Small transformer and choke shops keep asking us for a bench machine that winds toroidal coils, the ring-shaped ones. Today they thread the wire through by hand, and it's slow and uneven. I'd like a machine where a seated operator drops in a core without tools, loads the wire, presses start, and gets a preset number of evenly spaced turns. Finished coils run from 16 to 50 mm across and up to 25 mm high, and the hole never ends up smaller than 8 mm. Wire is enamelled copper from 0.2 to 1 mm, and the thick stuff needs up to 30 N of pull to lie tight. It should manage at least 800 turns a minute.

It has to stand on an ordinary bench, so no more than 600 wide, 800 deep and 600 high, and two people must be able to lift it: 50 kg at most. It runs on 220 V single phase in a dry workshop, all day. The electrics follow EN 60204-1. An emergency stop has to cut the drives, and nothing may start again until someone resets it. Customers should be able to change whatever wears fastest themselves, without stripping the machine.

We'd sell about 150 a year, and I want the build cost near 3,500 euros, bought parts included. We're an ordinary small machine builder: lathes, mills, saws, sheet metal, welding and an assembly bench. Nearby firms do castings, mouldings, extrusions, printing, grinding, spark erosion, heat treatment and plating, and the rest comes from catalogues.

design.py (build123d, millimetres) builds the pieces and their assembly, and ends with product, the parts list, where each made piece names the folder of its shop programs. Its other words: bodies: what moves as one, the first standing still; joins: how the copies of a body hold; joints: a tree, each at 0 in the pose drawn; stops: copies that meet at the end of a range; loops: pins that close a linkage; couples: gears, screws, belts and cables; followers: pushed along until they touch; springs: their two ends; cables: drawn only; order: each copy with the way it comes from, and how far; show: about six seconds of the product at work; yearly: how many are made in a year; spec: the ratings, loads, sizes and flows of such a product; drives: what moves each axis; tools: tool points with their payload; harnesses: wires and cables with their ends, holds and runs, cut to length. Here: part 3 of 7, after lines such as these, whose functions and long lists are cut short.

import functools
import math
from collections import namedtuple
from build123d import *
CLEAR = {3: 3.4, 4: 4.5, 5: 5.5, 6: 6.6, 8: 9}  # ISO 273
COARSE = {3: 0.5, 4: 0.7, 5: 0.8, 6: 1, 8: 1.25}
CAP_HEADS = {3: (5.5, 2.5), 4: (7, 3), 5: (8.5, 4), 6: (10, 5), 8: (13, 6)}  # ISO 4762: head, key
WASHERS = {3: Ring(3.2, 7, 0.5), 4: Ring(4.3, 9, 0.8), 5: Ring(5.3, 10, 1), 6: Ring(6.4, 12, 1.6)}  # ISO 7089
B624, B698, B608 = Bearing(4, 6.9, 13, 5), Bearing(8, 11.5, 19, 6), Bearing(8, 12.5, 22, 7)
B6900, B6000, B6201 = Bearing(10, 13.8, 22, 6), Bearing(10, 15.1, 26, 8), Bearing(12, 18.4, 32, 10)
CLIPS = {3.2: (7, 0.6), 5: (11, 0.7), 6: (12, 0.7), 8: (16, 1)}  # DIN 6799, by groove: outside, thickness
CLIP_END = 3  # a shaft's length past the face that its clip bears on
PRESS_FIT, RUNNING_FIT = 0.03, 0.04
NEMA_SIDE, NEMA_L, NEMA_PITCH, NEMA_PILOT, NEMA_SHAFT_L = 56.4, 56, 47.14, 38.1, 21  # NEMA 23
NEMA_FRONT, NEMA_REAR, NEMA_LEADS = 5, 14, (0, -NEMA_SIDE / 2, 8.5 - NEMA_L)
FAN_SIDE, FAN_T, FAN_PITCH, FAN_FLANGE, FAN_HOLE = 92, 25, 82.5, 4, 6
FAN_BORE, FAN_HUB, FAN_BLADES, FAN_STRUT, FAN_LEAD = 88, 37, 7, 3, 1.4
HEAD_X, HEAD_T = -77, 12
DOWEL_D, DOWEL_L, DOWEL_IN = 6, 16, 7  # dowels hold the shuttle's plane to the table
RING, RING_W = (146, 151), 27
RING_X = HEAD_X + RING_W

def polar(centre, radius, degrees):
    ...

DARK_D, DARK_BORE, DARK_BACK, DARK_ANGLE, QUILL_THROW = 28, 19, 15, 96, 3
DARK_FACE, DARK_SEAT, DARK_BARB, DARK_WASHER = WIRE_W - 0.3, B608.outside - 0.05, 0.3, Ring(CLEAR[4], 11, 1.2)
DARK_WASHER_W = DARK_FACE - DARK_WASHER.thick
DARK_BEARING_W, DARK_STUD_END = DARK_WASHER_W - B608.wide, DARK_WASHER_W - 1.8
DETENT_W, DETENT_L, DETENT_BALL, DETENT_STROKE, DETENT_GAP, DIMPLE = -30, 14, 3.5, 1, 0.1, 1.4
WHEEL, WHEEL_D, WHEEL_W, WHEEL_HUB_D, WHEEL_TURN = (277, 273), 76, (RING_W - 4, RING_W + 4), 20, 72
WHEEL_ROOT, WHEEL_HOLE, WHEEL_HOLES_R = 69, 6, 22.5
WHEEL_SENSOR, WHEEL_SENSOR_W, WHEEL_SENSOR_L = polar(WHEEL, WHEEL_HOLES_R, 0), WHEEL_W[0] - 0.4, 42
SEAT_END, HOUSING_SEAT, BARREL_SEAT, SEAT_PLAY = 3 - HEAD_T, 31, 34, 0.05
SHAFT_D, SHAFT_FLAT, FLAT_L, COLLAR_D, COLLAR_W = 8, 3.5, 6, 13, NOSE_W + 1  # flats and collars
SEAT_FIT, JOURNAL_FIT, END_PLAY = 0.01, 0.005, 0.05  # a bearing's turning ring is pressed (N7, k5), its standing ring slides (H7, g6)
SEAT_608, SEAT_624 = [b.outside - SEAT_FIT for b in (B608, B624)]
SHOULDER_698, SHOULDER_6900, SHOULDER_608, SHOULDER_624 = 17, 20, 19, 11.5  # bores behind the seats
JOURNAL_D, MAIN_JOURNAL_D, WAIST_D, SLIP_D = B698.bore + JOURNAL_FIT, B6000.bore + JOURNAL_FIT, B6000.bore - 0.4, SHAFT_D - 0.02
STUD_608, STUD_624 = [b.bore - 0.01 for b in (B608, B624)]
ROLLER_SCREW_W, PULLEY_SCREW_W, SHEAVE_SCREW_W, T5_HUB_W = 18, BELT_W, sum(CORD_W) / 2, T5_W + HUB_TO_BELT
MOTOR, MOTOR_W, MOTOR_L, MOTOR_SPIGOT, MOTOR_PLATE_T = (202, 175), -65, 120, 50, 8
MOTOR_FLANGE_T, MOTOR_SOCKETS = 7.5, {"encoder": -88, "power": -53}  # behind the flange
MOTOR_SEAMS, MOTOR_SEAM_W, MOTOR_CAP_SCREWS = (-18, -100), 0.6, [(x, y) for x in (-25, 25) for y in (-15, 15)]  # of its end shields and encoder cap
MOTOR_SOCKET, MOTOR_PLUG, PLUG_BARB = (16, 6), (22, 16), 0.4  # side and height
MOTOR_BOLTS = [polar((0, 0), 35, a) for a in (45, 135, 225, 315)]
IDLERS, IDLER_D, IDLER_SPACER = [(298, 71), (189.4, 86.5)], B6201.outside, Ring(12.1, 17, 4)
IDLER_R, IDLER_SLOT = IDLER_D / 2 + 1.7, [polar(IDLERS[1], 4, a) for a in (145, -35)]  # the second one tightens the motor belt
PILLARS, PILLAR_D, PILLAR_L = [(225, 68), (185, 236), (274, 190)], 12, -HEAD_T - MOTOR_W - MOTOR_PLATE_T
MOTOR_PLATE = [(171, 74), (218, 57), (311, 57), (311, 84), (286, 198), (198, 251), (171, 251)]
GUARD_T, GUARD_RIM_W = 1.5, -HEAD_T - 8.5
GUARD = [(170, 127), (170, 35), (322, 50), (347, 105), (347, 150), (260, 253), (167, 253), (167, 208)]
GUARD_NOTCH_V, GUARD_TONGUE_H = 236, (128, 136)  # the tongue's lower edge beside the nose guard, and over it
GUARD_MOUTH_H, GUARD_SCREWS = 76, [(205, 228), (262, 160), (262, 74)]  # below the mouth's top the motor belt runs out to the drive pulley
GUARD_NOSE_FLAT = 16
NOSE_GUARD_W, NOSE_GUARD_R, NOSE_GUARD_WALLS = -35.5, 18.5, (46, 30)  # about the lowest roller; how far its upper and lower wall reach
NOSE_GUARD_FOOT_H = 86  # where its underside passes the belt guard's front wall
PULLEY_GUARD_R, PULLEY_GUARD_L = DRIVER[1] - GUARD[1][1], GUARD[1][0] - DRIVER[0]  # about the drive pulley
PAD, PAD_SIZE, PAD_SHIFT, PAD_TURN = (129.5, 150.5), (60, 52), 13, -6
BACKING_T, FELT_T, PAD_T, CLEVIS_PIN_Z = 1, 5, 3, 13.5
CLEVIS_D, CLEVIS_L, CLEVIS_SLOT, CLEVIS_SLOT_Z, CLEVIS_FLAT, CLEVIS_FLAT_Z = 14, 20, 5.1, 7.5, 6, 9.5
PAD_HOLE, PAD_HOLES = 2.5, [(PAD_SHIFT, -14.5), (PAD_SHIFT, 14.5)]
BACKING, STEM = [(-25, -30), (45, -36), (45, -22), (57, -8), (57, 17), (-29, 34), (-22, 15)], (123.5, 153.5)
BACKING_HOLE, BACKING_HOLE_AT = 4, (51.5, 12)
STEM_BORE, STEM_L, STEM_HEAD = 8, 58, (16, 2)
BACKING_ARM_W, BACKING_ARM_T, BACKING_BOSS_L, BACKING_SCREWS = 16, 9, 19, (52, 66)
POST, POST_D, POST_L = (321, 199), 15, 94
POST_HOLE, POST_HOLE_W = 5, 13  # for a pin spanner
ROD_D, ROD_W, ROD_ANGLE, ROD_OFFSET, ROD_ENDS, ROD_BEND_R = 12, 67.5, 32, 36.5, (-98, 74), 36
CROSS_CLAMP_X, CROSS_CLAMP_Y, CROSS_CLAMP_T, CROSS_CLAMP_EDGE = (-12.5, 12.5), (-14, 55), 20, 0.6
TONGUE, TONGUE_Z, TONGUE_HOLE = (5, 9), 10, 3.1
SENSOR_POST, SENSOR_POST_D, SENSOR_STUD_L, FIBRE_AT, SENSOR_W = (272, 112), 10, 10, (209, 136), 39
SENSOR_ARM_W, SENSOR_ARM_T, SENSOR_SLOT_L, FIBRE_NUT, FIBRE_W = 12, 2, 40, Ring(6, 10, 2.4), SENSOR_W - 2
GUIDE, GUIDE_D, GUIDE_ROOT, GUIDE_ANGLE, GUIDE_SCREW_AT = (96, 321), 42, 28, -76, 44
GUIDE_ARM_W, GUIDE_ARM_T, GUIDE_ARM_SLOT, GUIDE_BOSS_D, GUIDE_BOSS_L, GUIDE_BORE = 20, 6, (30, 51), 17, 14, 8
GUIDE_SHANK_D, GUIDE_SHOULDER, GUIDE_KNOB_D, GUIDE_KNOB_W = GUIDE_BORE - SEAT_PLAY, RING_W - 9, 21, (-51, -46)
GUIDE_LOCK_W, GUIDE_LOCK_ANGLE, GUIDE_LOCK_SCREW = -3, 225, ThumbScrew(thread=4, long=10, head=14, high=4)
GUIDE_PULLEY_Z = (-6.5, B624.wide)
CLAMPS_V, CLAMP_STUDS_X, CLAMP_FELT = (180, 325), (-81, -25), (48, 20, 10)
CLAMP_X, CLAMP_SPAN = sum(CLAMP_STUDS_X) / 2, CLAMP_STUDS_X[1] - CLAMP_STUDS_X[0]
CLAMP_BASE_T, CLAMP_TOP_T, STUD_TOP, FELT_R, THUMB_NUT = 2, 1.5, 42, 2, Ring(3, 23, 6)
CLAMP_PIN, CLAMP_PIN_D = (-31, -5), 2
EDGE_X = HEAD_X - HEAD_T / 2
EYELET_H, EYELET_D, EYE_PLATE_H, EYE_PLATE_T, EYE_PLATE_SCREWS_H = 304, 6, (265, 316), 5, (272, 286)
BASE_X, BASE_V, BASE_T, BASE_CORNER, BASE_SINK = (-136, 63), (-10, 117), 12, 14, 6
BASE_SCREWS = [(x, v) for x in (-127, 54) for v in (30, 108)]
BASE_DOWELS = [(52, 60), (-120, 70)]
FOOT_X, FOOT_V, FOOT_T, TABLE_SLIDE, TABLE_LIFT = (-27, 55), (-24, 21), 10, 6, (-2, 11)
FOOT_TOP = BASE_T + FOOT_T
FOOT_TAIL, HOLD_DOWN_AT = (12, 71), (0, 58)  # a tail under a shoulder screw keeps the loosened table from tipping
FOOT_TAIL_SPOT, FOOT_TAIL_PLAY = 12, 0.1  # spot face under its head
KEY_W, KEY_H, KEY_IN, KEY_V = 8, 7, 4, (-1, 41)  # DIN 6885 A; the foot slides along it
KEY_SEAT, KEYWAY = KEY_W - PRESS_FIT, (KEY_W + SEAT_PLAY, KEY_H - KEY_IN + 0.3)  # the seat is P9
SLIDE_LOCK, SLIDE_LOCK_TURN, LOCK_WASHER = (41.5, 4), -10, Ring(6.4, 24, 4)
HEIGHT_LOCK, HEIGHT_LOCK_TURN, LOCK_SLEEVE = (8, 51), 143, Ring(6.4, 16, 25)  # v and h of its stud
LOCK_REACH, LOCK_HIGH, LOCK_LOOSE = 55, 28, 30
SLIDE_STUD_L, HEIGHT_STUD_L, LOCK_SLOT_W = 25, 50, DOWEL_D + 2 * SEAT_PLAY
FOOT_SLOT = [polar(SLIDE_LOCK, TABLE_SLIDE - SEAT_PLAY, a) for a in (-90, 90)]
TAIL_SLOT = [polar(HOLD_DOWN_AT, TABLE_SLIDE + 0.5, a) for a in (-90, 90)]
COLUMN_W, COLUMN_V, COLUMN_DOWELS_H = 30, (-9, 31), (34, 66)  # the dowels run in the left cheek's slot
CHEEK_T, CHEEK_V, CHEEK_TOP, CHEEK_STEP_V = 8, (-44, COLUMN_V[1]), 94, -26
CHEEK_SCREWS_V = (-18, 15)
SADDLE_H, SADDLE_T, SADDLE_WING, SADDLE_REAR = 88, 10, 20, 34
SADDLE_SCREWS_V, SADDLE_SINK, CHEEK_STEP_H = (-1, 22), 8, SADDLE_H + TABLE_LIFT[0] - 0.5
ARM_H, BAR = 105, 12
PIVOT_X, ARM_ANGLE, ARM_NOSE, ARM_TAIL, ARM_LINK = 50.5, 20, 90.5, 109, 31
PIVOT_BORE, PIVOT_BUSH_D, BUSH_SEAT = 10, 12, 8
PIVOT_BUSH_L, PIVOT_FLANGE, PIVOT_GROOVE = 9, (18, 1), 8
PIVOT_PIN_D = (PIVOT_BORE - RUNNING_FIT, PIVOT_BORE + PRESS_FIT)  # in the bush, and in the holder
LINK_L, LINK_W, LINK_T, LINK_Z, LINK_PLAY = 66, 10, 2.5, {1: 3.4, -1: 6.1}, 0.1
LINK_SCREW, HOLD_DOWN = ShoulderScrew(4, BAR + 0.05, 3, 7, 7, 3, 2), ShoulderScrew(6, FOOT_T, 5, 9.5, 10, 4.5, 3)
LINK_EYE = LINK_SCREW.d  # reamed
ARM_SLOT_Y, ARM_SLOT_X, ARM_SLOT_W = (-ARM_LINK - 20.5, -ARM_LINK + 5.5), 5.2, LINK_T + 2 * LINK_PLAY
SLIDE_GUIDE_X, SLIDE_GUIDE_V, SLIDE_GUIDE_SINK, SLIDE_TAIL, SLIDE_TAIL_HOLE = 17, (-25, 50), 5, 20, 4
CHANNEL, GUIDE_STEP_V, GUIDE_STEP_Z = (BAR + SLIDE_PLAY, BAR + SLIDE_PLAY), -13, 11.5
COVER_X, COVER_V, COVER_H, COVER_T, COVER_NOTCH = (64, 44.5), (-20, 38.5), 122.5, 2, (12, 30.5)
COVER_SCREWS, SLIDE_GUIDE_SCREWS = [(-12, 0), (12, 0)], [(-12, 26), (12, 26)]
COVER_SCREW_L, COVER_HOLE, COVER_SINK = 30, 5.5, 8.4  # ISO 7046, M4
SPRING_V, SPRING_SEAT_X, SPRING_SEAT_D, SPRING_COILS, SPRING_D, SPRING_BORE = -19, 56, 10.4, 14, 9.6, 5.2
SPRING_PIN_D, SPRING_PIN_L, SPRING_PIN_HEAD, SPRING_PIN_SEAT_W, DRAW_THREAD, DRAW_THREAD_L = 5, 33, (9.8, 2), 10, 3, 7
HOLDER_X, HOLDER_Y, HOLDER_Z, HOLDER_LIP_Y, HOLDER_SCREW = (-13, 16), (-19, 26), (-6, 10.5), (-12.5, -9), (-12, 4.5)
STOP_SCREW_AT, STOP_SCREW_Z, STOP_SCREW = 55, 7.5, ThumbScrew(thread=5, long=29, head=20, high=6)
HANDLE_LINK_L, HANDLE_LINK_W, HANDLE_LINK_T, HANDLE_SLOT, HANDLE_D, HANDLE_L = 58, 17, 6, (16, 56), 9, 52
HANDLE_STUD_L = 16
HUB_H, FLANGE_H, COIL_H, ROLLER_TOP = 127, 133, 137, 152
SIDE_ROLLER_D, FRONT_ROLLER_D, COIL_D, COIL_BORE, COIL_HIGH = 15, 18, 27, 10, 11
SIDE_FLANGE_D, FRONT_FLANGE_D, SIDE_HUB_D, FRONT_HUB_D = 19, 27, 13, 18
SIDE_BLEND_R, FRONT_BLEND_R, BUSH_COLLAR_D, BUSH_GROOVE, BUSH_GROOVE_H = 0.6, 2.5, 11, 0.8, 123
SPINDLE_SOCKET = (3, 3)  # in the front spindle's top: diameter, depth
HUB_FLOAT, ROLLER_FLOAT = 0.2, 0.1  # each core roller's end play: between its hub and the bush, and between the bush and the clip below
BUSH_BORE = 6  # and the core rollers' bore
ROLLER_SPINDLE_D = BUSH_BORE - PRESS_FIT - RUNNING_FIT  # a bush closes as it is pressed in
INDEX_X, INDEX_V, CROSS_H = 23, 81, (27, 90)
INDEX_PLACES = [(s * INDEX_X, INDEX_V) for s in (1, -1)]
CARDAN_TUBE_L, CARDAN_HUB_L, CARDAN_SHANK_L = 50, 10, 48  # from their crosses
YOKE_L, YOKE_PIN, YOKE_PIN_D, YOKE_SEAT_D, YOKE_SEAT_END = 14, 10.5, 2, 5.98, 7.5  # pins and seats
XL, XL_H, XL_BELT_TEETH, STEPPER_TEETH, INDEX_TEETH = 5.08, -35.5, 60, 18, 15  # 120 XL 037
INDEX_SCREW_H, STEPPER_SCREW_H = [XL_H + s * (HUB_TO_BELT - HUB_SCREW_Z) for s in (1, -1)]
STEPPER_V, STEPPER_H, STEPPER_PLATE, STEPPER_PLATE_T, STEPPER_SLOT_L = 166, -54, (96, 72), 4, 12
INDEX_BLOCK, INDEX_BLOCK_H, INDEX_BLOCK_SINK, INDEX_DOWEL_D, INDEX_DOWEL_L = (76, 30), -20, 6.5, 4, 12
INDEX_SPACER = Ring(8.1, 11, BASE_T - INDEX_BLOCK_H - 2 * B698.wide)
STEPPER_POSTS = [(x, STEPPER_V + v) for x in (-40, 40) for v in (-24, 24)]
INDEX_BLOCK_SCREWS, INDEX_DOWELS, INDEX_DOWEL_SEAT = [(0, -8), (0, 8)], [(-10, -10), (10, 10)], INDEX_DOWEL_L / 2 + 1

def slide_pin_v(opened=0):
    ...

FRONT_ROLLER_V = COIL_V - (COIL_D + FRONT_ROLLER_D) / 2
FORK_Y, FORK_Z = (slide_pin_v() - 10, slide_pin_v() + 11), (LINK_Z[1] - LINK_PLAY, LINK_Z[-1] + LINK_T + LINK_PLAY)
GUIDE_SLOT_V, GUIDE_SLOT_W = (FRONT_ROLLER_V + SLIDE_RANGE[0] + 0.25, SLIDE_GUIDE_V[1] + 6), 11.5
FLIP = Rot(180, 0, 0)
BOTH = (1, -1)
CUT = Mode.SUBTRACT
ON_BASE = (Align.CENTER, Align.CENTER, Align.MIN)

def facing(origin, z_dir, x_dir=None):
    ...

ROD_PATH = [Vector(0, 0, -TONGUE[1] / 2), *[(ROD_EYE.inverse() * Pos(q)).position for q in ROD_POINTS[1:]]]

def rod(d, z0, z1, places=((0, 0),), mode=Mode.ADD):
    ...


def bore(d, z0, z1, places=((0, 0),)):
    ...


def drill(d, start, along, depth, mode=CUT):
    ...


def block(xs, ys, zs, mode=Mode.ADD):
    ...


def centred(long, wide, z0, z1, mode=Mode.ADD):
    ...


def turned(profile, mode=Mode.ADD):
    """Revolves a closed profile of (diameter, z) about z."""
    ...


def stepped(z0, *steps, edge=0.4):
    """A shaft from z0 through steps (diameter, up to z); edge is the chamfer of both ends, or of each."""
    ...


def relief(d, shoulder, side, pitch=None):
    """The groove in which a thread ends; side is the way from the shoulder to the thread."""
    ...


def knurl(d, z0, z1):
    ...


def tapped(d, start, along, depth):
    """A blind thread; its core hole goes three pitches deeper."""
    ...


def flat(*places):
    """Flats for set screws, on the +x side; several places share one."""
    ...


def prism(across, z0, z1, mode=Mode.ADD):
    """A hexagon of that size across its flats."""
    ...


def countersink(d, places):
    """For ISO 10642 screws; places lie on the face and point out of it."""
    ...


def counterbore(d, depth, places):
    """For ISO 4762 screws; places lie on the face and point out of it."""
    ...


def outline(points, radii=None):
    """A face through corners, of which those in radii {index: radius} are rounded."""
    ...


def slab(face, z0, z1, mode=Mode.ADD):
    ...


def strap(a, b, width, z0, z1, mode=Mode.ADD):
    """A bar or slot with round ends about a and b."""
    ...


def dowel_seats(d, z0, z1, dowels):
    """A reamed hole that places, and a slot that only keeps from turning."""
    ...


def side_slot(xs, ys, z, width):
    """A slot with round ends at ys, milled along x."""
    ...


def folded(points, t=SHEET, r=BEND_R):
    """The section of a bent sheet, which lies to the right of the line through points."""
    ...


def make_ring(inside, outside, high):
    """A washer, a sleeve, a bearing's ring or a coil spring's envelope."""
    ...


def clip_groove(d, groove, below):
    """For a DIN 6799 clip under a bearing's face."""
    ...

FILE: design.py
def make_detent():
    """Its rolled lip keeps the ball."""
    lip, mouth = 0.21, 3.37
    with BuildPart() as p:
        stepped(-DETENT_L, (6, 0), edge=0.48)
        bore(mouth, -lip, 0)
        bore(DETENT_BALL + 0.1, -lip - 0.6 * DETENT_L, -lip)
        block((-3, 3), (-0.5, 0.5), (-DETENT_L, 1.2 - DETENT_L), CUT)
    return p.part


def make_detent_ball():
    with BuildPart() as p:
        with Locations((0, 0, DETENT_STROKE - DETENT_BALL / 2)):
            Sphere(DETENT_BALL / 2)
    return p.part


def make_dark_roller():
    """Its bearing snaps in between a shoulder and a barb. Roller, washer and screw all lie behind the wire's plane."""
    throat = DARK_SEAT - 2 * DARK_BARB
    with BuildPart() as p:
        turned([(DARK_BORE, DARK_BACK), (DARK_D - 3, DARK_BACK), (DARK_D, DARK_BACK + 3), (DARK_D, DARK_WASHER_W), (DARK_D - 4, DARK_FACE),
                (B608.outside, DARK_FACE), (throat, DARK_WASHER_W + DARK_BARB), (throat, DARK_BEARING_W), (DARK_BORE, DARK_BEARING_W)])
        bore(DARK_SEAT, DARK_BEARING_W, DARK_WASHER_W)
    return p.part


def make_dark_washer():
    """Centred in the bearing's bore; the screw's head is sunk in it."""
    with BuildPart() as p:
        stepped(DARK_STUD_END + 0.2, (SHAFT_D - 0.1, DARK_WASHER_W), (DARK_WASHER.outside, DARK_FACE), edge=(0.2, 0.6))
        countersink(4, [Pos(0, 0, DARK_FACE)])
    return p.part


def make_motor_plate():
    with BuildPart() as p:
        slab(outline(MOTOR_PLATE), 0, MOTOR_PLATE_T)
        fillet(p.edges().filter_by(Axis.Z), 8)
        bore(MOTOR_SPIGOT, 0, MOTOR_PLATE_T, [MOTOR])  # spigot of a 60 mm servo flange
        bore(5, 0, MOTOR_PLATE_T, [(MOTOR[0] + v, MOTOR[1] + h) for v, h in MOTOR_BOLTS])
        bore(CLEAR[5], 0, MOTOR_PLATE_T, PILLARS)
        bore(4, 0, MOTOR_PLATE_T, GUARD_SCREWS)
        bore(CLEAR[6], 0, MOTOR_PLATE_T, IDLERS[:1])
        strap(*IDLER_SLOT, CLEAR[6], 0, MOTOR_PLATE_T, CUT)
    return p.part


def guard_wall(a, b, floor, rim=GUARD_RIM_W):
    """Folded up from the edge a to b of a guard whose corners run anticlockwise."""
    along = (Vector(b) - Vector(a)).normalized()
    section = folded([(-0.5, floor), (GUARD_T, floor), (GUARD_T, rim)], GUARD_T, GUARD_T)
    extrude(facing(Vector(a) + along / 2, -along, (along.Y, -along.X, 0)) * section, math.dist(a, b) - 1, dir=along)


def make_belt_guard():
    """Lies on the motor plate, notched round the motor, and shuts in the motor belt and the long round belt."""
    (mouth, low), (front, high), ws = GUARD[0], GUARD[-1], (MOTOR_W - GUARD_T, MOTOR_W)
    with BuildPart() as p:
        slab(outline([(GUARD_NOTCH_V, high), (GUARD_NOTCH_V, low), *GUARD], {0: 4, 1: 4}), *ws)
        guard_wall(GUARD[0], (mouth, GUARD_MOUTH_H), MOTOR_W, NOSE_GUARD_W - GUARD_T)
        block((mouth - 2 * GUARD_T, mouth - GUARD_T), (GUARD_MOUTH_H + 0.5, NOSE_GUARD_FOOT_H), (NOSE_GUARD_W - GUARD_T, GUARD_RIM_W))  # tab under the nose guard
        for a, b in zip(GUARD[1:], GUARD[2:]):
            guard_wall(a, b, MOTOR_W)
        for h, rim in zip(GUARD_TONGUE_H, (NOSE_GUARD_W - GUARD_T, GUARD_RIM_W)):  # tongue before the motor pulley
            block((front - 2 * GUARD_T, front - GUARD_T), (h, high + 1), (MOTOR_W + 2, rim - 2))
        bore(11, *ws, PILLARS)
        bore(WASHERS[6].outside + 2, *ws, IDLERS[:1])
        strap(*IDLER_SLOT, WASHERS[6].outside + 2, *ws, CUT)
        bore(CLEAR[4], *ws, GUARD_SCREWS)
    return p.part


def guard_nose(r, walls, floor, upper_rim=GUARD_RIM_W):
    """A tray with five walls round a wheel, open toward +x."""
    half = GUARD_NOSE_FLAT / 2
    corners = [(walls[0], r), (-half, r), (-r, half), (-r, -half), (-half, -r), (walls[1], -r)]
    with BuildPart() as p:
        slab(outline(corners), floor - GUARD_T, floor)
        guard_wall(*corners[:2], floor, upper_rim)
        for a, b in zip(corners[1:], corners[2:]):
            guard_wall(a, b, floor)
    return p.part


def make_nose_guard():
    """Over the short round belt; welded to the belt guard."""
    return guard_nose(NOSE_GUARD_R, NOSE_GUARD_WALLS, NOSE_GUARD_W)


def make_pulley_guard():
    """Over the drive shaft's pulley; welded to the belt guard. The nose guard carries its upper wall on."""
    return guard_nose(PULLEY_GUARD_R, [PULLEY_GUARD_L] * 2, MOTOR_W, NOSE_GUARD_W - GUARD_T)


@functools.cache
def make_pillar():
    with BuildPart() as p:
        stepped(0, (PILLAR_D, PILLAR_L))
        tapped(5, (0, 0, 0), (0, 0, 1), 12)
        tapped(5, (0, 0, PILLAR_L), (0, 0, -1), 12)
    return p.part


def make_idler_stud():
    shoulder = IDLER_SPACER.thick + B6201.wide
    with BuildPart() as p:
        stepped(0.5, (B6201.bore + JOURNAL_FIT, shoulder), (IDLER_SPACER.outside, shoulder + 2))
        Hole(3)
    return p.part


def make_idler_spacer():
    return make_ring(*IDLER_SPACER)


def motor_socket(name):
    return facing((-1, -30, MOTOR_SOCKETS[name]), (0, -1, 0), (1, 0, 0))


def plug_seat(play=0, mode=Mode.ADD):
    """A socket on the motor, with the catch that its plug latches over."""
    side, high = MOTOR_SOCKET
    centred(side + play, side + play, -1, high, mode)
    centred(side + 2 * PLUG_BARB + play, 6 + play, high - 1.5, high, mode)


@functools.cache
def make_motor_plug():
    side, high = MOTOR_PLUG
    with BuildPart() as p:
        centred(side, side, 0, high)
        chamfer(p.edges().group_by(Axis.Z)[-1], 1.5)
        plug_seat(0.1, CUT)
    return p.part


def make_servo_case():
    with BuildPart() as p:
        with BuildSketch():
            Rectangle(60, 60)
        extrude(amount=-MOTOR_L)
        chamfer(p.edges().filter_by(Axis.Z), 3)
        with Locations(*[(*polar((0, 0), 38, a), -MOTOR_FLANGE_T) for a in (45, 135, 225, 315)]):
            Box(14, 14, MOTOR_L, align=(Align.CENTER, Align.CENTER, Align.MAX), mode=CUT)
        with BuildSketch(*[Plane.XY.offset(z) for z in MOTOR_SEAMS]):
            Rectangle(60, 60)
            offset(amount=-MOTOR_SEAM_W, mode=CUT)
        extrude(amount=MOTOR_SEAM_W, mode=CUT)
        rod(CAP_HEADS[3][0], -MOTOR_L - 1.5, -MOTOR_L, MOTOR_CAP_SCREWS)
        block((-35, -29), (-19, 10), (-MOTOR_L, 20 - MOTOR_L))  # encoder cover
        with Locations(*[motor_socket(name) for name in MOTOR_SOCKETS]):
            plug_seat()
        rod(MOTOR_SPIGOT - 0.02, 0, 3)
        bore(5.5, -8, 0, MOTOR_BOLTS)
        bore(14.1, -20, 3)
    return p.part


def make_servo_shaft():
    with BuildPart() as p:
        stepped(-19.9, (14, 30))
        block((4, 9), (-2.5, 2.5), (10, 29.5))  # key, DIN 6885
    return p.part

# ---------------------------------------------------------------- pressure pad and sensors
def make_backing_plate():
    with BuildPart() as p:
        slab(outline(BACKING, {0: 5, 1: 5, 2: 10, 3: 10, 4: 5, 5: 3, 6: 20}), 0, BACKING_T)
        bore(BACKING_HOLE, 0, BACKING_T, [BACKING_HOLE_AT])
    return p.part


def make_backing_stem():
    with BuildPart() as p:
        stepped(-STEM_L, (STEM_BORE - SEAT_PLAY, -STEM_HEAD[1]), (STEM_HEAD[0], 0), edge=0.3)
    return p.part


def make_backing_arm():
    with BuildPart() as p:
        strap((0, 0), (BACKING_SCREWS[1], 0), BACKING_ARM_W, -BACKING_ARM_T, 0)
        rod(BACKING_ARM_W, 0, BACKING_BOSS_L)
        Hole(STEM_BORE / 2)
        drill(4, (0, 0, -BACKING_ARM_T / 2), (-1, 0, 0), BACKING_ARM_W)
        countersink(4, [Pos(s, 0, -BACKING_ARM_T) * FLIP for s in BACKING_SCREWS])
    return p.part


def make_pad_felt():
    with BuildPart() as p:
        with BuildSketch(), Locations((PAD_SHIFT, 0)):
            RectangleRounded(PAD_SIZE[0] + 2, PAD_SIZE[1] + 3, 5)
        extrude(amount=FELT_T)
    return p.part


def make_pad_plate():
    with BuildPart() as p:
        with BuildSketch(), Locations((PAD_SHIFT, 0)):
            RectangleRounded(PAD_SIZE[0] - 2, PAD_SIZE[1] - 3, 4)
        extrude(amount=PAD_T)
        bore(PAD_HOLE, 0, PAD_T, PAD_HOLES)
        countersink(3, [FLIP])
    return p.part


def make_clevis():
    with BuildPart() as p:
        stepped(0, (CLEVIS_D, CLEVIS_L))
        block((-8, 8), (-CLEVIS_SLOT / 2, CLEVIS_SLOT / 2), (CLEVIS_SLOT_Z, CLEVIS_L), CUT)
        block((-8, 8), (CLEVIS_FLAT, 8), (CLEVIS_FLAT_Z, CLEVIS_L), CUT)
        bore(3, 0, CLEVIS_SLOT_Z)
        drill(CLEAR[3], (0, 0, CLEVIS_PIN_Z), (0, 1, 0), 8)
        drill(3, (0, 0, CLEVIS_PIN_Z), (0, -1, 0), 8)
    return p.part


def make_pad_rod():
    """From its eye along z, then bent; the eye's axis is x."""
    with BuildPart() as p:
        with BuildLine() as path:
            FilletPolyline(*ROD_PATH, radius=ROD_BEND_R)
        with BuildSketch(Plane(ROD_PATH[0])):
            Circle(ROD_D / 2)
        sweep(path=path.line)
        for s in (-1, 1):
            block((s * TONGUE[0] / 2, 7 * s), (-7, 7), (-5, TONGUE_Z), CUT)
            block((-7, 7), (s * TONGUE[1] / 2, 7 * s), (-5, TONGUE_Z), CUT)
        drill(TONGUE_HOLE, (-4, 0, 0), (1, 0, 0), 8)
    return p.part


def make_cross_clamp():
    (x0, x1), (y0, y1) = CROSS_CLAMP_X, CROSS_CLAMP_Y
    with BuildPart() as p:
        slab(outline([(x0, y0), (x1, y0), (x1, y1), (x0, y1)], {1: 12}), -CROSS_CLAMP_T / 2, CROSS_CLAMP_T / 2)
        chamfer(p.edges().filter_by(Plane.XY), CROSS_CLAMP_EDGE)
        Hole(POST_D / 2)
        drill(ROD_D + SEAT_PLAY, (x0, ROD_OFFSET, 0), (1, 0, 0), x1 - x0)
        drill(5, (0, ROD_OFFSET, 0), (0, 1, 0), y1 - ROD_OFFSET)
        drill(5, (0, 0, 0), (1, 0, 0), x1 + 1)
    return p.part


def make_pad_post():
    with BuildPart() as p:
        stepped(0, (POST_D - 0.05, POST_L), edge=1)
        tapped(8, (0, 0, 0), (0, 0, 1), 16)
        drill(POST_HOLE, (0, POST_D / 2, POST_HOLE_W), (0, -1, 0), 1.2)
    return p.part


def make_sensor_post():
    with BuildPart() as p:
        stepped(-SENSOR_STUD_L, (5, 0), (SENSOR_POST_D, SENSOR_W), edge=(0.6, 0.4))
        relief(5, 0, -1)
        tapped(5, (0, 0, SENSOR_W), (0, 0, -1), 11)
    return p.part


def make_sensor_bracket():
    reach = math.dist(SENSOR_POST, FIBRE_AT)
    with BuildPart() as p:
        strap((0, 0), (reach, 0), SENSOR_ARM_W, 0, SENSOR_ARM_T)
        strap((0, 0), (SENSOR_SLOT_L, 0), CLEAR[5], 0, SENSOR_ARM_T, CUT)
        bore(FIBRE_NUT.bore + 0.2, 0, SENSOR_ARM_T, [(reach, 0)])
    return p.part


def make_fibre_head():
    with BuildPart() as p:
        stepped(-5, (6, 12), (5, 16), edge=0.3)
    return p.part


def make_wheel_sensor():
    with BuildPart() as p:
        stepped(-WHEEL_SENSOR_L, (4, 4 - WHEEL_SENSOR_L), (5, 0), edge=0.3)
    return p.part


# ---------------------------------------------------------------- wire feed
def make_measuring_wheel():
    with BuildPart() as p:
        stepped(COLLAR_W, (WHEEL_HUB_D, WHEEL_W[0]), (WHEEL_D, WHEEL_W[1]))
        turned([(WHEEL_D + 1, RING_W - 3.3), (WHEEL_D + 1, RING_W + 3.3), (WHEEL_ROOT, RING_W + 0.6), (WHEEL_ROOT, RING_W - 0.6)], CUT)
        bore(SHAFT_D, COLLAR_W, WHEEL_W[1])
        bore(WHEEL_HOLE, *WHEEL_W, [(s * WHEEL_HOLES_R, 0) for s in BOTH])
        drill(4, (0, 0, ROLLER_SCREW_W), (1, 0, 0), WHEEL_HUB_D / 2 + 1)
    return p.part


def make_guide_bracket():
    """The spindle slides in its boss, to bring the pulley over the shuttle."""
    with BuildPart() as p:
        strap((0, 0), (GUIDE_ARM_SLOT[1], 0), GUIDE_ARM_W, 0, GUIDE_ARM_T)
        rod(GUIDE_BOSS_D, -GUIDE_BOSS_L, 0)
        strap(*[(x, 0) for x in GUIDE_ARM_SLOT], CLEAR[6], 0, GUIDE_ARM_T, CUT)
        Hole(GUIDE_BORE / 2)
        drill(GUIDE_LOCK_SCREW.thread, (0, 0, GUIDE_LOCK_W), (*polar((0, 0), 1, GUIDE_LOCK_ANGLE), 0), GUIDE_BOSS_D)
    return p.part


def make_guide_spindle():
    face = RING_W + B624.wide
    with BuildPart() as p:
        stepped(GUIDE_KNOB_W[0], (GUIDE_KNOB_D, GUIDE_KNOB_W[1]), (GUIDE_SHANK_D, GUIDE_SHOULDER), (6, RING_W - B624.wide), (STUD_624, face + 2))
        knurl(GUIDE_KNOB_D, *GUIDE_KNOB_W)
        clip_groove(B624.bore, 3.2, face + CLIPS[3.2][1] + 0.05)
    return p.part


def make_guide_pulley():
    back, face = GUIDE_PULLEY_Z
    with BuildPart() as p:
        turned([(SHOULDER_624, back), (GUIDE_D, back), (GUIDE_D, back + 0.8), (GUIDE_ROOT, -0.6), (GUIDE_ROOT, 0.6), (GUIDE_D, face - 0.8), (GUIDE_D, face),
                (SHOULDER_624, face)])
        bore(SEAT_624, face - 2 * B624.wide, face)
    return p.part


def clamp_plate(t, holes):
    with BuildPart() as p:
        with BuildSketch():
            RectangleRounded(CLAMP_SPAN + 12, CLAMP_FELT[1], 5)
        extrude(amount=t)
        for hole, x in zip(holes, CLAMP_STUDS_X):
            bore(hole, 0, t, [(x - CLAMP_X, 0)])
    return p.part


@functools.cache
def make_clamp_base():
    """Lies on the head plate's edge under the long stud's nut, pinned against turning."""
    plate = clamp_plate(CLAMP_BASE_T, (CLEAR[3], 3))
    with BuildPart() as p:
        add(plate)
        bore(CLAMP_PIN_D, 0, CLAMP_BASE_T, [CLAMP_PIN])
    return p.part


@functools.cache
def make_clamp_top():
    return clamp_plate(CLAMP_TOP_T, (CLEAR[3], CLEAR[3]))


@functools.cache
def make_clamp_felt():
    with BuildPart() as p:
        with BuildSketch():
            RectangleRounded(*CLAMP_FELT[:2], FELT_R)
        extrude(amount=CLAMP_FELT[2])
    return p.part


@functools.cache
def make_thumb_nut():
    with BuildPart() as p:
        stepped(0, (9, 1), (THUMB_NUT.outside, THUMB_NUT.thick))
        knurl(THUMB_NUT.outside, 0, THUMB_NUT.thick)
        Hole(THUMB_NUT.bore / 2)
    return p.part


def make_eyelet_plate():
    """Its y is the deck's h."""
    with BuildPart() as p:
        block((HEAD_X - HEAD_T, RING_X + 2 * EYELET_D), EYE_PLATE_H, (0, EYE_PLATE_T))
        bore(EYELET_D, 0, EYE_PLATE_T, [(RING_X, EYELET_H)])
        bore(CLEAR[4], 0, EYE_PLATE_T, [(EDGE_X, h) for h in EYE_PLATE_SCREWS_H])
    return p.part


def make_eyelet():
    with BuildPart() as p:
        turned([(4.5, -1.5), (8, -1.5), (8, 0), (EYELET_D - SEAT_PLAY, 0), (EYELET_D - SEAT_PLAY, 5), (4, 5), (3, 4), (3, 0)])
    return p.part


# ---------------------------------------------------------------- core table
def make_base_plate():
    with BuildPart() as p:
        block(BASE_X, BASE_V, (0, BASE_T))
        chamfer(p.edges().filter_by(Axis.Z).group_by(Axis.Y)[0], BASE_CORNER)
        counterbore(6, BASE_SINK, [(*q, BASE_T) for q in BASE_SCREWS])
        with Locations(*[(*q, BASE_T) for q in INDEX_PLACES]):
            CounterBoreHole(SHOULDER_698 / 2, B698.outside / 2, B698.wide)
        bore(HOLD_DOWN.thread, 0, BASE_T, [HOLD_DOWN_AT])
        bore(6, 0, BASE_T, [SLIDE_LOCK])
        strap(*[(0, v) for v in KEY_V], KEY_SEAT, BASE_T - KEY_IN, BASE_T, CUT)
        for x, v in INDEX_BLOCK_SCREWS:
            tapped(5, (x, INDEX_V + v, 0), (0, 0, 1), 7.8)
        bore(INDEX_DOWEL_D, 0, INDEX_DOWEL_L / 2, [(x, INDEX_V + v) for x, v in INDEX_DOWELS])
        bore(DOWEL_D, 0, DOWEL_IN + 1, BASE_DOWELS)
    return p.part


def make_index_block():
    with BuildPart() as p:
        centred(*INDEX_BLOCK, INDEX_BLOCK_H, 0)
        fillet(p.edges().filter_by(Axis.Z), 2)
        with Locations(*[Pos(x, 0, INDEX_BLOCK_H) * FLIP for x, _ in INDEX_PLACES]):
            CounterBoreHole(SHOULDER_698 / 2, B698.outside / 2, B698.wide + END_PLAY)
        counterbore(5, INDEX_BLOCK_SINK, [Pos(*q, INDEX_BLOCK_H) * FLIP for q in INDEX_BLOCK_SCREWS])
        dowel_seats(INDEX_DOWEL_D, -INDEX_DOWEL_SEAT, 0, INDEX_DOWELS)
    return p.part


@functools.cache
def make_index_spindle():
    with BuildPart() as p:
        stepped(XL_H - 7.5, (SLIP_D, INDEX_BLOCK_H), (JOURNAL_D, INDEX_BLOCK_H + B698.wide), (SHAFT_D - 0.4, BASE_T - B698.wide), (JOURNAL_D, BASE_T),
                (INDEX_SPACER.outside, CROSS_H[0] - YOKE_L), (YOKE_SEAT_D, CROSS_H[0] - YOKE_SEAT_END))
        clip_groove(SHAFT_D, 6, INDEX_BLOCK_H)
        flat(INDEX_SCREW_H)
        drill(YOKE_PIN_D, (-4, 0, CROSS_H[0] - YOKE_PIN), (1, 0, 0), 8)
    return p.part


def make_stepper_plate():
    with BuildPart() as p:
        with BuildSketch():
            RectangleRounded(*STEPPER_PLATE, 5)
            Circle(NEMA_PILOT / 2 + 0.05, mode=CUT)  # NEMA 23 mount
            with Locations(*[(x, v - STEPPER_V) for x, v in STEPPER_POSTS]):
                SlotOverall(STEPPER_SLOT_L, CLEAR[5], rotation=90, mode=CUT)
        extrude(amount=STEPPER_PLATE_T)
        bore(4, 0, STEPPER_PLATE_T, STEPPER_SCREWS)
    return p.part


@functools.cache
def make_stepper_post():
    with BuildPart() as p:
        prism(8, 0, 40)
        rod(5, 40, 47)
        bore(5, 0, 10)
    return p.part


def make_table_key():
    with BuildPart() as p:
        strap(*[(0, v) for v in KEY_V], KEY_W, 0, KEY_H)
    return p.part


def make_table_foot():
    (left, right), (front, rear), (half, tail) = FOOT_X, FOOT_V, FOOT_TAIL
    with BuildPart() as p:
        slab(outline([(left, front), (right, front), (right, rear), (half, rear), (half, tail), (-half, tail), (-half, rear), (left, rear)], {3: 6, 6: 6}), 0, FOOT_T)
        strap(*TAIL_SLOT, FOOT_TAIL_SPOT, FOOT_T - FOOT_TAIL_PLAY, FOOT_T, CUT)
        block((-KEYWAY[0] / 2, KEYWAY[0] / 2), (front, tail), (0, KEYWAY[1]), CUT)
        for slot in (FOOT_SLOT, TAIL_SLOT):
            strap(*slot, LOCK_SLOT_W, 0, FOOT_T, CUT)
        countersink(4, [Pos(*q) * FLIP for q in CHEEK_SCREWS])
    return p.part


def make_cheek(side):
    """Its x and y are the table's v and h; it is stepped down under the saddle."""
    rear, zs = CHEEK_V[1], (-CHEEK_T / 2, CHEEK_T / 2)
    slot = [COLUMN_DOWELS_H[0] + TABLE_LIFT[0], COLUMN_DOWELS_H[1] + TABLE_LIFT[1] - SEAT_PLAY]
    with BuildPart() as p:
        block(CHEEK_V, (FOOT_TOP, CHEEK_TOP), zs)
        block((CHEEK_STEP_V, rear), (CHEEK_STEP_H, CHEEK_TOP), zs, CUT)
        for v in CHEEK_SCREWS_V:
            tapped(4, (v, FOOT_TOP, 0), (0, 1, 0), 12)
        if side < 0:
            strap(*[(HEIGHT_LOCK[0], h) for h in slot], LOCK_SLOT_W, *zs, CUT)
    return p.part


def make_column():
    with BuildPart() as p:
        block((-COLUMN_W / 2, COLUMN_W / 2), COLUMN_V, (FOOT_TOP - TABLE_LIFT[0], SADDLE_H))
        tapped(6, (-COLUMN_W / 2, *HEIGHT_LOCK), (1, 0, 0), HEIGHT_STUD_L - LOCK_SLEEVE.thick - CHEEK_T + 1)
        for h in COLUMN_DOWELS_H:
            drill(DOWEL_D, (-COLUMN_W / 2, HEIGHT_LOCK[0], h), (1, 0, 0), DOWEL_L - DOWEL_IN + 1)
        for v in SADDLE_SCREWS_V:
            tapped(6, (0, v, SADDLE_H), (0, 0, -1), 14)
    return p.part


def make_saddle():
    high = ARM_H - SADDLE_H
    pivots = [(-PIVOT_X, 0), (PIVOT_X, 0)]
    with BuildPart() as p:
        strap(*pivots, SADDLE_WING, 0, SADDLE_T)
        block((-SLIDE_GUIDE_X, SLIDE_GUIDE_X), (SLIDE_GUIDE_V[0], SADDLE_REAR), (0, high))
        fillet(p.edges().filter_by(Axis.Z).filter_by(lambda e: abs(e.center().Y) < 11 and abs(e.center().X) < 20), 5.5)
        bore(PIVOT_BUSH_D, 0, SADDLE_T, pivots)
        bore(4, 0, high, [*COVER_SCREWS, *SLIDE_GUIDE_SCREWS])
        counterbore(6, SADDLE_SINK, [(0, v, high) for v in SADDLE_SCREWS_V])
    return p.part


def make_slide_guide():
    high = COVER_H - ARM_H
    with BuildPart() as p:
        block((-SLIDE_GUIDE_X, SLIDE_GUIDE_X), SLIDE_GUIDE_V, (0, high))
        block((-CHANNEL[0] / 2, CHANNEL[0] / 2), SLIDE_GUIDE_V, (0, CHANNEL[1]), CUT)
        block((-SLIDE_GUIDE_X, SLIDE_GUIDE_X), (SLIDE_GUIDE_V[0], GUIDE_STEP_V), (GUIDE_STEP_Z, high), CUT)
        strap(*[(0, v) for v in GUIDE_SLOT_V], GUIDE_SLOT_W, 0, high, CUT)  # its end stops the opening
        bore(CLEAR[5], 0, high, COVER_SCREWS)
        counterbore(4, SLIDE_GUIDE_SINK, [(*q, high) for q in SLIDE_GUIDE_SCREWS])
        for s in (-1, 1):
            with BuildSketch(Plane.YZ.offset(s * SLIDE_GUIDE_X)), Locations((SPRING_V, (BAR / 2 + high) / 2)):
                SlotCenterToCenter(high - BAR / 2, SPRING_PIN_SEAT_W, rotation=90)  # open above for the spring dowel's head
            extrude(amount=-s * SPRING_PIN_HEAD[1], mode=CUT)
    return p.part


@functools.cache
def make_spring_dowel():
    """Guides the closing spring, which bears on its head; the table cover's lip lies over it."""
    with BuildPart() as p:
        stepped(-SPRING_PIN_HEAD[1], (SPRING_PIN_HEAD[0], 0), (SPRING_PIN_D, SPRING_PIN_L), edge=0.3)
        tapped(DRAW_THREAD, (0, 0, SPRING_PIN_L), (0, 0, -1), DRAW_THREAD_L)
    return p.part


def make_table_cover():
    (wide, narrow), (front, rear), (notch, floor) = COVER_X, COVER_V, COVER_NOTCH
    half = [(wide, front + 5), (narrow, rear), (notch, rear), (notch, floor)]
    with BuildPart() as p:
        slab(outline(half + [(-x, v) for x, v in half[::-1]], {1: 8, 2: 3, 3: 3, 4: 3, 5: 3, 6: 8}), 0, COVER_T)
        extrude(Plane.YZ * folded([(front, -5), (front, COVER_T), (front + 5, COVER_T)], COVER_T, COVER_T), wide, both=True)
        for s in (-1, 1):
            strap((21 * s, -6), (21 * s, 25), 4, 0, COVER_T, CUT)
        with Locations(*[(*q, COVER_T) for q in COVER_SCREWS]):
            CounterSinkHole(COVER_HOLE / 2, COVER_SINK / 2, COVER_T, 90)
    return p.part


def make_arm(side):
    with BuildPart() as p:
        strap((0, -ARM_TAIL), (0, ARM_NOSE), BAR, 0, BAR)
        bore(BUSH_SEAT, 0, BAR, [(0, ARM_NOSE)])
        bore(6, 0, BAR, [(0, -ARM_TAIL)])
        side_slot((-side * BAR, side * ARM_SLOT_X), ARM_SLOT_Y, LINK_Z[side] + LINK_T / 2, ARM_SLOT_W)
        bore(LINK_EYE, 0, BAR, [(0, -ARM_LINK)])
        with Locations(Rot(0, 0, -side * ARM_ANGLE)):
            drill(SPRING_SEAT_D, (side * (SPRING_SEAT_X - PIVOT_X), SPRING_V, BAR / 2), (-side, 0, 0), 10)  # spring seat
            drill(CLEAR[DRAW_THREAD], (side * (SPRING_SEAT_X - PIVOT_X), SPRING_V, BAR / 2), (side, 0, 0), 10)  # to draw the spring in
        if side > 0:
            drill(5, (-BAR / 2, STOP_SCREW_AT, STOP_SCREW_Z), (1, 0, 0), BAR)
    return p.part


def make_arm_holder(side):
    """Its screw presses the arm against the inner lip, whose front is cut back for the spring."""
    lip = (-BAR / 2, HOLDER_X[0])
    with BuildPart() as p:
        block(HOLDER_X, HOLDER_Y, (HOLDER_Z[0], 0))
        block((BAR / 2 + 0.1, HOLDER_X[1]), HOLDER_Y, (0, HOLDER_Z[1]))
        slab(outline([*zip(lip, HOLDER_LIP_Y), *[(x, HOLDER_Y[1]) for x in lip[::-1]]]), 0, HOLDER_Z[1])
        bore(PIVOT_BORE, HOLDER_Z[0], 0)
        drill(8, (BAR / 2, *HOLDER_SCREW), (1, 0, 0), HOLDER_X[1] - BAR / 2)
        if side < 0:
            mirror(about=Plane.YZ, mode=Mode.REPLACE)
    return p.part


@functools.cache
def make_pivot_pin():
    with BuildPart() as p:
        stepped(SADDLE_H - ARM_H - CLIP_END, (PIVOT_PIN_D[0], HOLDER_Z[0]), (PIVOT_PIN_D[1], -0.2))
        clip_groove(PIVOT_BORE, PIVOT_GROOVE, SADDLE_H - ARM_H)
    return p.part


@functools.cache
def make_pivot_bush():
    with BuildPart() as p:
        stepped(PIVOT_FLANGE[1] - PIVOT_BUSH_L, (PIVOT_BUSH_D + PRESS_FIT, 0), PIVOT_FLANGE, edge=(0.3, 0))
        Hole(PIVOT_BORE / 2)
    return p.part


def make_slide():
    pin = slide_pin_v()
    with BuildPart() as p:
        strap((0, pin), (0, FRONT_ROLLER_V), BAR, 0, BAR)
        strap((0, pin - SLIDE_TAIL), (0, pin), BAR, 0, FORK_Z[0])
        side_slot((-BAR, BAR), FORK_Y, sum(FORK_Z) / 2, FORK_Z[1] - FORK_Z[0])
        bore(LINK_EYE, 0, BAR, [(0, pin)])
        bore(SLIDE_TAIL_HOLE, 0, BAR, [(0, pin - SLIDE_TAIL)])
        bore(BUSH_SEAT, 0, BAR, [(0, FRONT_ROLLER_V)])
    return p.part


@functools.cache
def make_link():
    with BuildPart() as p:
        strap((0, 0), (LINK_L, 0), LINK_W, 0, LINK_T)
        bore(LINK_EYE, 0, LINK_T, [(0, 0), (LINK_L, 0)])
    return p.part


@functools.cache
def make_shoulder_screw(screw):
    """Its shoulder ends at z = 0."""
    top = screw.long + screw.high
    with BuildPart() as p:
        stepped(-screw.thread_l, (screw.thread, -2 * COARSE[screw.thread]), (0.75 * screw.thread, 0), edge=(0.3, 0))
        stepped(0, (screw.d - 0.03, screw.long - 1), (0.94 * screw.d, screw.long), (screw.head, top), edge=(0.12, 0.28))
        prism(screw.key, top - screw.high / 2, top, CUT)
    return p.part


@functools.cache
def make_handle_link():
    with BuildPart() as p:
        strap((0, 0), (HANDLE_LINK_L, 0), HANDLE_LINK_W, 0, HANDLE_LINK_T)
        strap(*[(x, 0) for x in HANDLE_SLOT], CLEAR[6], 0, HANDLE_LINK_T, CUT)
        Hole(3)
    return p.part


@functools.cache
def make_handle():
    with BuildPart() as p:
        stepped(-HANDLE_L, (HANDLE_D, 0), edge=(0.6, 0.2))
        tapped(6, (0, 0, 0), (0, 0, -1), HANDLE_STUD_L - HANDLE_LINK_T + 2)
    return p.part


def make_thumb_screw(screw):
    with BuildPart() as p:
        stepped(0, (screw.thread, screw.long), (screw.head, screw.long + screw.high), edge=0.5)
        relief(screw.thread, screw.long, -1)
        knurl(screw.head, screw.long, screw.long + screw.high)
    return p.part


@functools.cache
def make_die_spring():
    length = SPRING_SEAT_X - SLIDE_GUIDE_X
    with BuildPart() as p:
        rod(SPRING_D, 0, length)
        Hole(SPRING_BORE / 2)
        for k in range(1, SPRING_COILS):
            z = k * length / SPRING_COILS
            turned([(7, z - 0.5), (11, z - 0.5), (11, z + 0.5), (7, z + 0.5)], CUT)
    return p.part


@functools.cache
def make_roller_bush():
    root, z = BUSH_COLLAR_D - BUSH_GROOVE, BUSH_GROOVE_H - ARM_H
    with BuildPart() as p:
        stepped(0, (BUSH_SEAT + PRESS_FIT, BAR), (BUSH_COLLAR_D, HUB_H - HUB_FLOAT - ARM_H), edge=0.3)
        turned([(root, z), (BUSH_COLLAR_D, z), (BUSH_COLLAR_D, z + BUSH_GROOVE), (root, z + BUSH_GROOVE)], CUT)
        Hole(BUSH_BORE / 2)
    return p.part


@functools.cache
def make_side_spindle():
    with BuildPart() as p:
        stepped(CROSS_H[1] + YOKE_SEAT_END - HUB_H, (ROLLER_SPINDLE_D, 0), (SIDE_HUB_D, FLANGE_H - HUB_H), (ROLLER_SPINDLE_D, ROLLER_TOP - HUB_H))
        clip_groove(6, 5, ARM_H - HUB_H - ROLLER_FLOAT)
        drill(YOKE_PIN_D, (-4, 0, CROSS_H[1] + YOKE_PIN - HUB_H), (1, 0, 0), 8)
    return p.part


def make_front_spindle():
    with BuildPart() as p:
        stepped(ARM_H - CLIP_END - HUB_H, (ROLLER_SPINDLE_D, 0), (FRONT_HUB_D, FLANGE_H - HUB_H), (ROLLER_SPINDLE_D, ROLLER_TOP - HUB_H - 1))
        clip_groove(6, 5, ARM_H - HUB_H - ROLLER_FLOAT)
        drill(SPINDLE_SOCKET[0], (0, 0, ROLLER_TOP - HUB_H - 1), (0, 0, -1), SPINDLE_SOCKET[1])
    return p.part


@functools.cache
def make_core_roller(d, flange, blend):
    r, seat, top = BUSH_BORE / 2, COIL_H - FLANGE_H, ROLLER_TOP - FLANGE_H
    with BuildPart() as p:
        revolve(Plane.XZ * outline([(r, 0), (flange / 2, 0), (flange / 2, seat), (d / 2, seat), (d / 2, top), (r, top)], {1: 0.8, 2: 0.8, 3: blend, 4: 1}))
    return p.part


def make_side_roller():
    return make_core_roller(SIDE_ROLLER_D, SIDE_FLANGE_D, SIDE_BLEND_R)


def make_front_roller():
    return make_core_roller(FRONT_ROLLER_D, FRONT_FLANGE_D, FRONT_BLEND_R)


def make_wound_core():
    middle, wide = (COIL_D + COIL_BORE) / 4, (COIL_D - COIL_BORE) / 2
    with BuildPart() as turn:
        with BuildSketch(Plane.XZ):
            RectangleRounded(wide, COIL_HIGH, 3)
        extrude(amount=0.55, both=True)
        fillet(turn.edges().filter_by(Plane.XZ), 0.45)
    with BuildPart() as p:
        with BuildSketch(Plane.XZ), Locations((middle, 0)):
            RectangleRounded(wide - 2, COIL_HIGH - 2, 2)
        revolve()
        with PolarLocations(middle, 23, -90):
            add(turn.part)
    return p.part


def fork(length):
    """The two ears of a universal joint about the origin, on a hub that reaches length below it."""
    rod(11, -length, 3)
    waste = outline([(-6, -5), (-2.5, -5), (-2.5, 2.5), (2.5, 2.5), (2.5, -5), (6, -5), (6, 4), (-6, 4)], {2: 2.2, 3: 2.2})
    extrude(Plane.YZ * waste, 6, both=True, mode=CUT)
    block((-3.05, 3.05), (-3, 3), (-5, 3), CUT)
    drill(2.5, (-6, 0, 0), (1, 0, 0), 12)


@functools.cache
def make_cardan_yoke():
    with BuildPart() as p:
        fork(YOKE_L)
        bore(6, -YOKE_L, -7)
        drill(YOKE_PIN_D, (-6, 0, -YOKE_PIN), (1, 0, 0), 12)
    return p.part


@functools.cache
def make_cardan_cross():
    with BuildPart() as p:
        Box(6, 6, 4.5)
        drill(2.45, (-5.3, 0, 0), (1, 0, 0), 10.6, Mode.ADD)
        drill(2.45, (0, -5.3, 0), (0, 1, 0), 10.6, Mode.ADD)
    return p.part


@functools.cache
def make_cardan_tube():
    with BuildPart() as p:
        fork(CARDAN_TUBE_L)
        prism(6.05, -CARDAN_TUBE_L, -10, CUT)
    return p.part

@functools.cache
def make_cardan_shank():
    with BuildPart() as p:
        fork(CARDAN_HUB_L)
        prism(6, -CARDAN_SHANK_L, -CARDAN_HUB_L)
    return p.part


def make_clamping_lever(stud):
    sections = [(3, 12, 14, 20), (37, 10, 7, 27), (39, 13, 7.5, 27.3), (47, 13, 7, 28.5), (LOCK_REACH, 9, 4, 29)]  # place, width, height, level
    with BuildPart() as p:
        for x, wide, high, z in sections:
            with BuildSketch(Plane.YZ.offset(x)), Locations((0, z)):
                RectangleRounded(wide, high, 1.5)
        loft(ruled=True)
        turned([(0, 9), (15, 9), (17, 11), (17, LOCK_HIGH - 2), (14, LOCK_HIGH), (0, LOCK_HIGH)])
        prism(11, 0, 9)
        stepped(-stud, (6, 1))
        bore(4, LOCK_HIGH - 8, LOCK_HIGH)
    return p.part


# ---------------------------------------------------------------- catalogue units
def stepper_body(z0, z1):
    """A length of the motor behind its flange, with room for the screw heads."""
    with BuildPart() as p:
        centred(NEMA_SIDE, NEMA_SIDE, z0, z1)
        for x, y in STEPPER_SCREWS:
            strap((x, y), (2 * x, 2 * y), 9.6, z0, z1, CUT)
    return p.part


def make_stepper_case():
    rear_cap = stepper_body(-NEMA_L, NEMA_REAR - NEMA_L)
    with BuildPart() as p:
        centred(NEMA_SIDE, NEMA_SIDE, -NEMA_FRONT, 0)
        chamfer(p.edges().filter_by(Axis.Z), 4)
        rod(NEMA_PILOT, 0, 1.6)
        bore(SHAFT_D + 0.2, 1 - NEMA_FRONT, 1.6)
        bore(5.1, -NEMA_FRONT, 0, STEPPER_SCREWS)
        add(rear_cap)
        with Locations(NEMA_LEADS):
            Box(7.5, 4, 3, mode=CUT)
    return p.part


def make_stepper_stator():
    return stepper_body(NEMA_REAR - NEMA_L, -NEMA_FRONT)


def make_stepper_shaft():
    with BuildPart() as p:
        stepped(1.2 - NEMA_FRONT, (SHAFT_D, NEMA_SHAFT_L), edge=(0, 0.5))
        block((-4, 4), (SHAFT_FLAT, SHAFT_D), (6, NEMA_SHAFT_L), CUT)
    return p.part


def make_fan_frame():
    with BuildPart() as p:
        with BuildSketch(Plane.XY, Plane.XY.offset(FAN_T - FAN_FLANGE)):
            RectangleRounded(FAN_SIDE, FAN_SIDE, 4)
        extrude(amount=FAN_FLANGE)
        rod(FAN_SIDE - 0.4, 0, FAN_T)
        Hole(FAN_BORE / 2)
        rod(FAN_HUB, 0, FAN_STRUT)
        with PolarLocations(0, 2, angular_range=180):
            Box(FAN_BORE + 1, 4.2, FAN_STRUT, align=ON_BASE)
        bore(4.3, 0, FAN_T, FAN_SCREWS)
        block((-FAN_LEAD, FAN_LEAD), (-FAN_SIDE / 2, 1 - FAN_HUB / 2), (0, FAN_LEAD), CUT)  # channel for the leads
    return p.part


def make_fan_rotor():
    low, high, tip = FAN_STRUT + 0.4, FAN_T - 0.5, FAN_BORE / 2 - 1.2
    with BuildPart() as blade:
        for r, lean in ((FAN_HUB / 2 - 0.6, 48), (tip + 2, 28)):
            half = 9.5 / math.sin(math.radians(lean))
            with BuildSketch(Plane((r, 0, (low + high) / 2), (0, *polar((0, 0), 1, lean)), (1, 0, 0))):
                with BuildLine():
                    ThreePointArc((-half, 0), (0, 0.14 * half + 1.1), (half, 0))
                    ThreePointArc((half, 0), (0, 0.14 * half), (-half, 0))
                make_face()
        loft()
        rod(2 * tip, low, high, mode=Mode.INTERSECT)
    with BuildPart() as p:
        rod(FAN_HUB, low, high)
        fillet(p.edges().group_by(Axis.Z)[-1], 1.5)
        with PolarLocations(0, FAN_BLADES):
            add(blade.part)
    return p.part
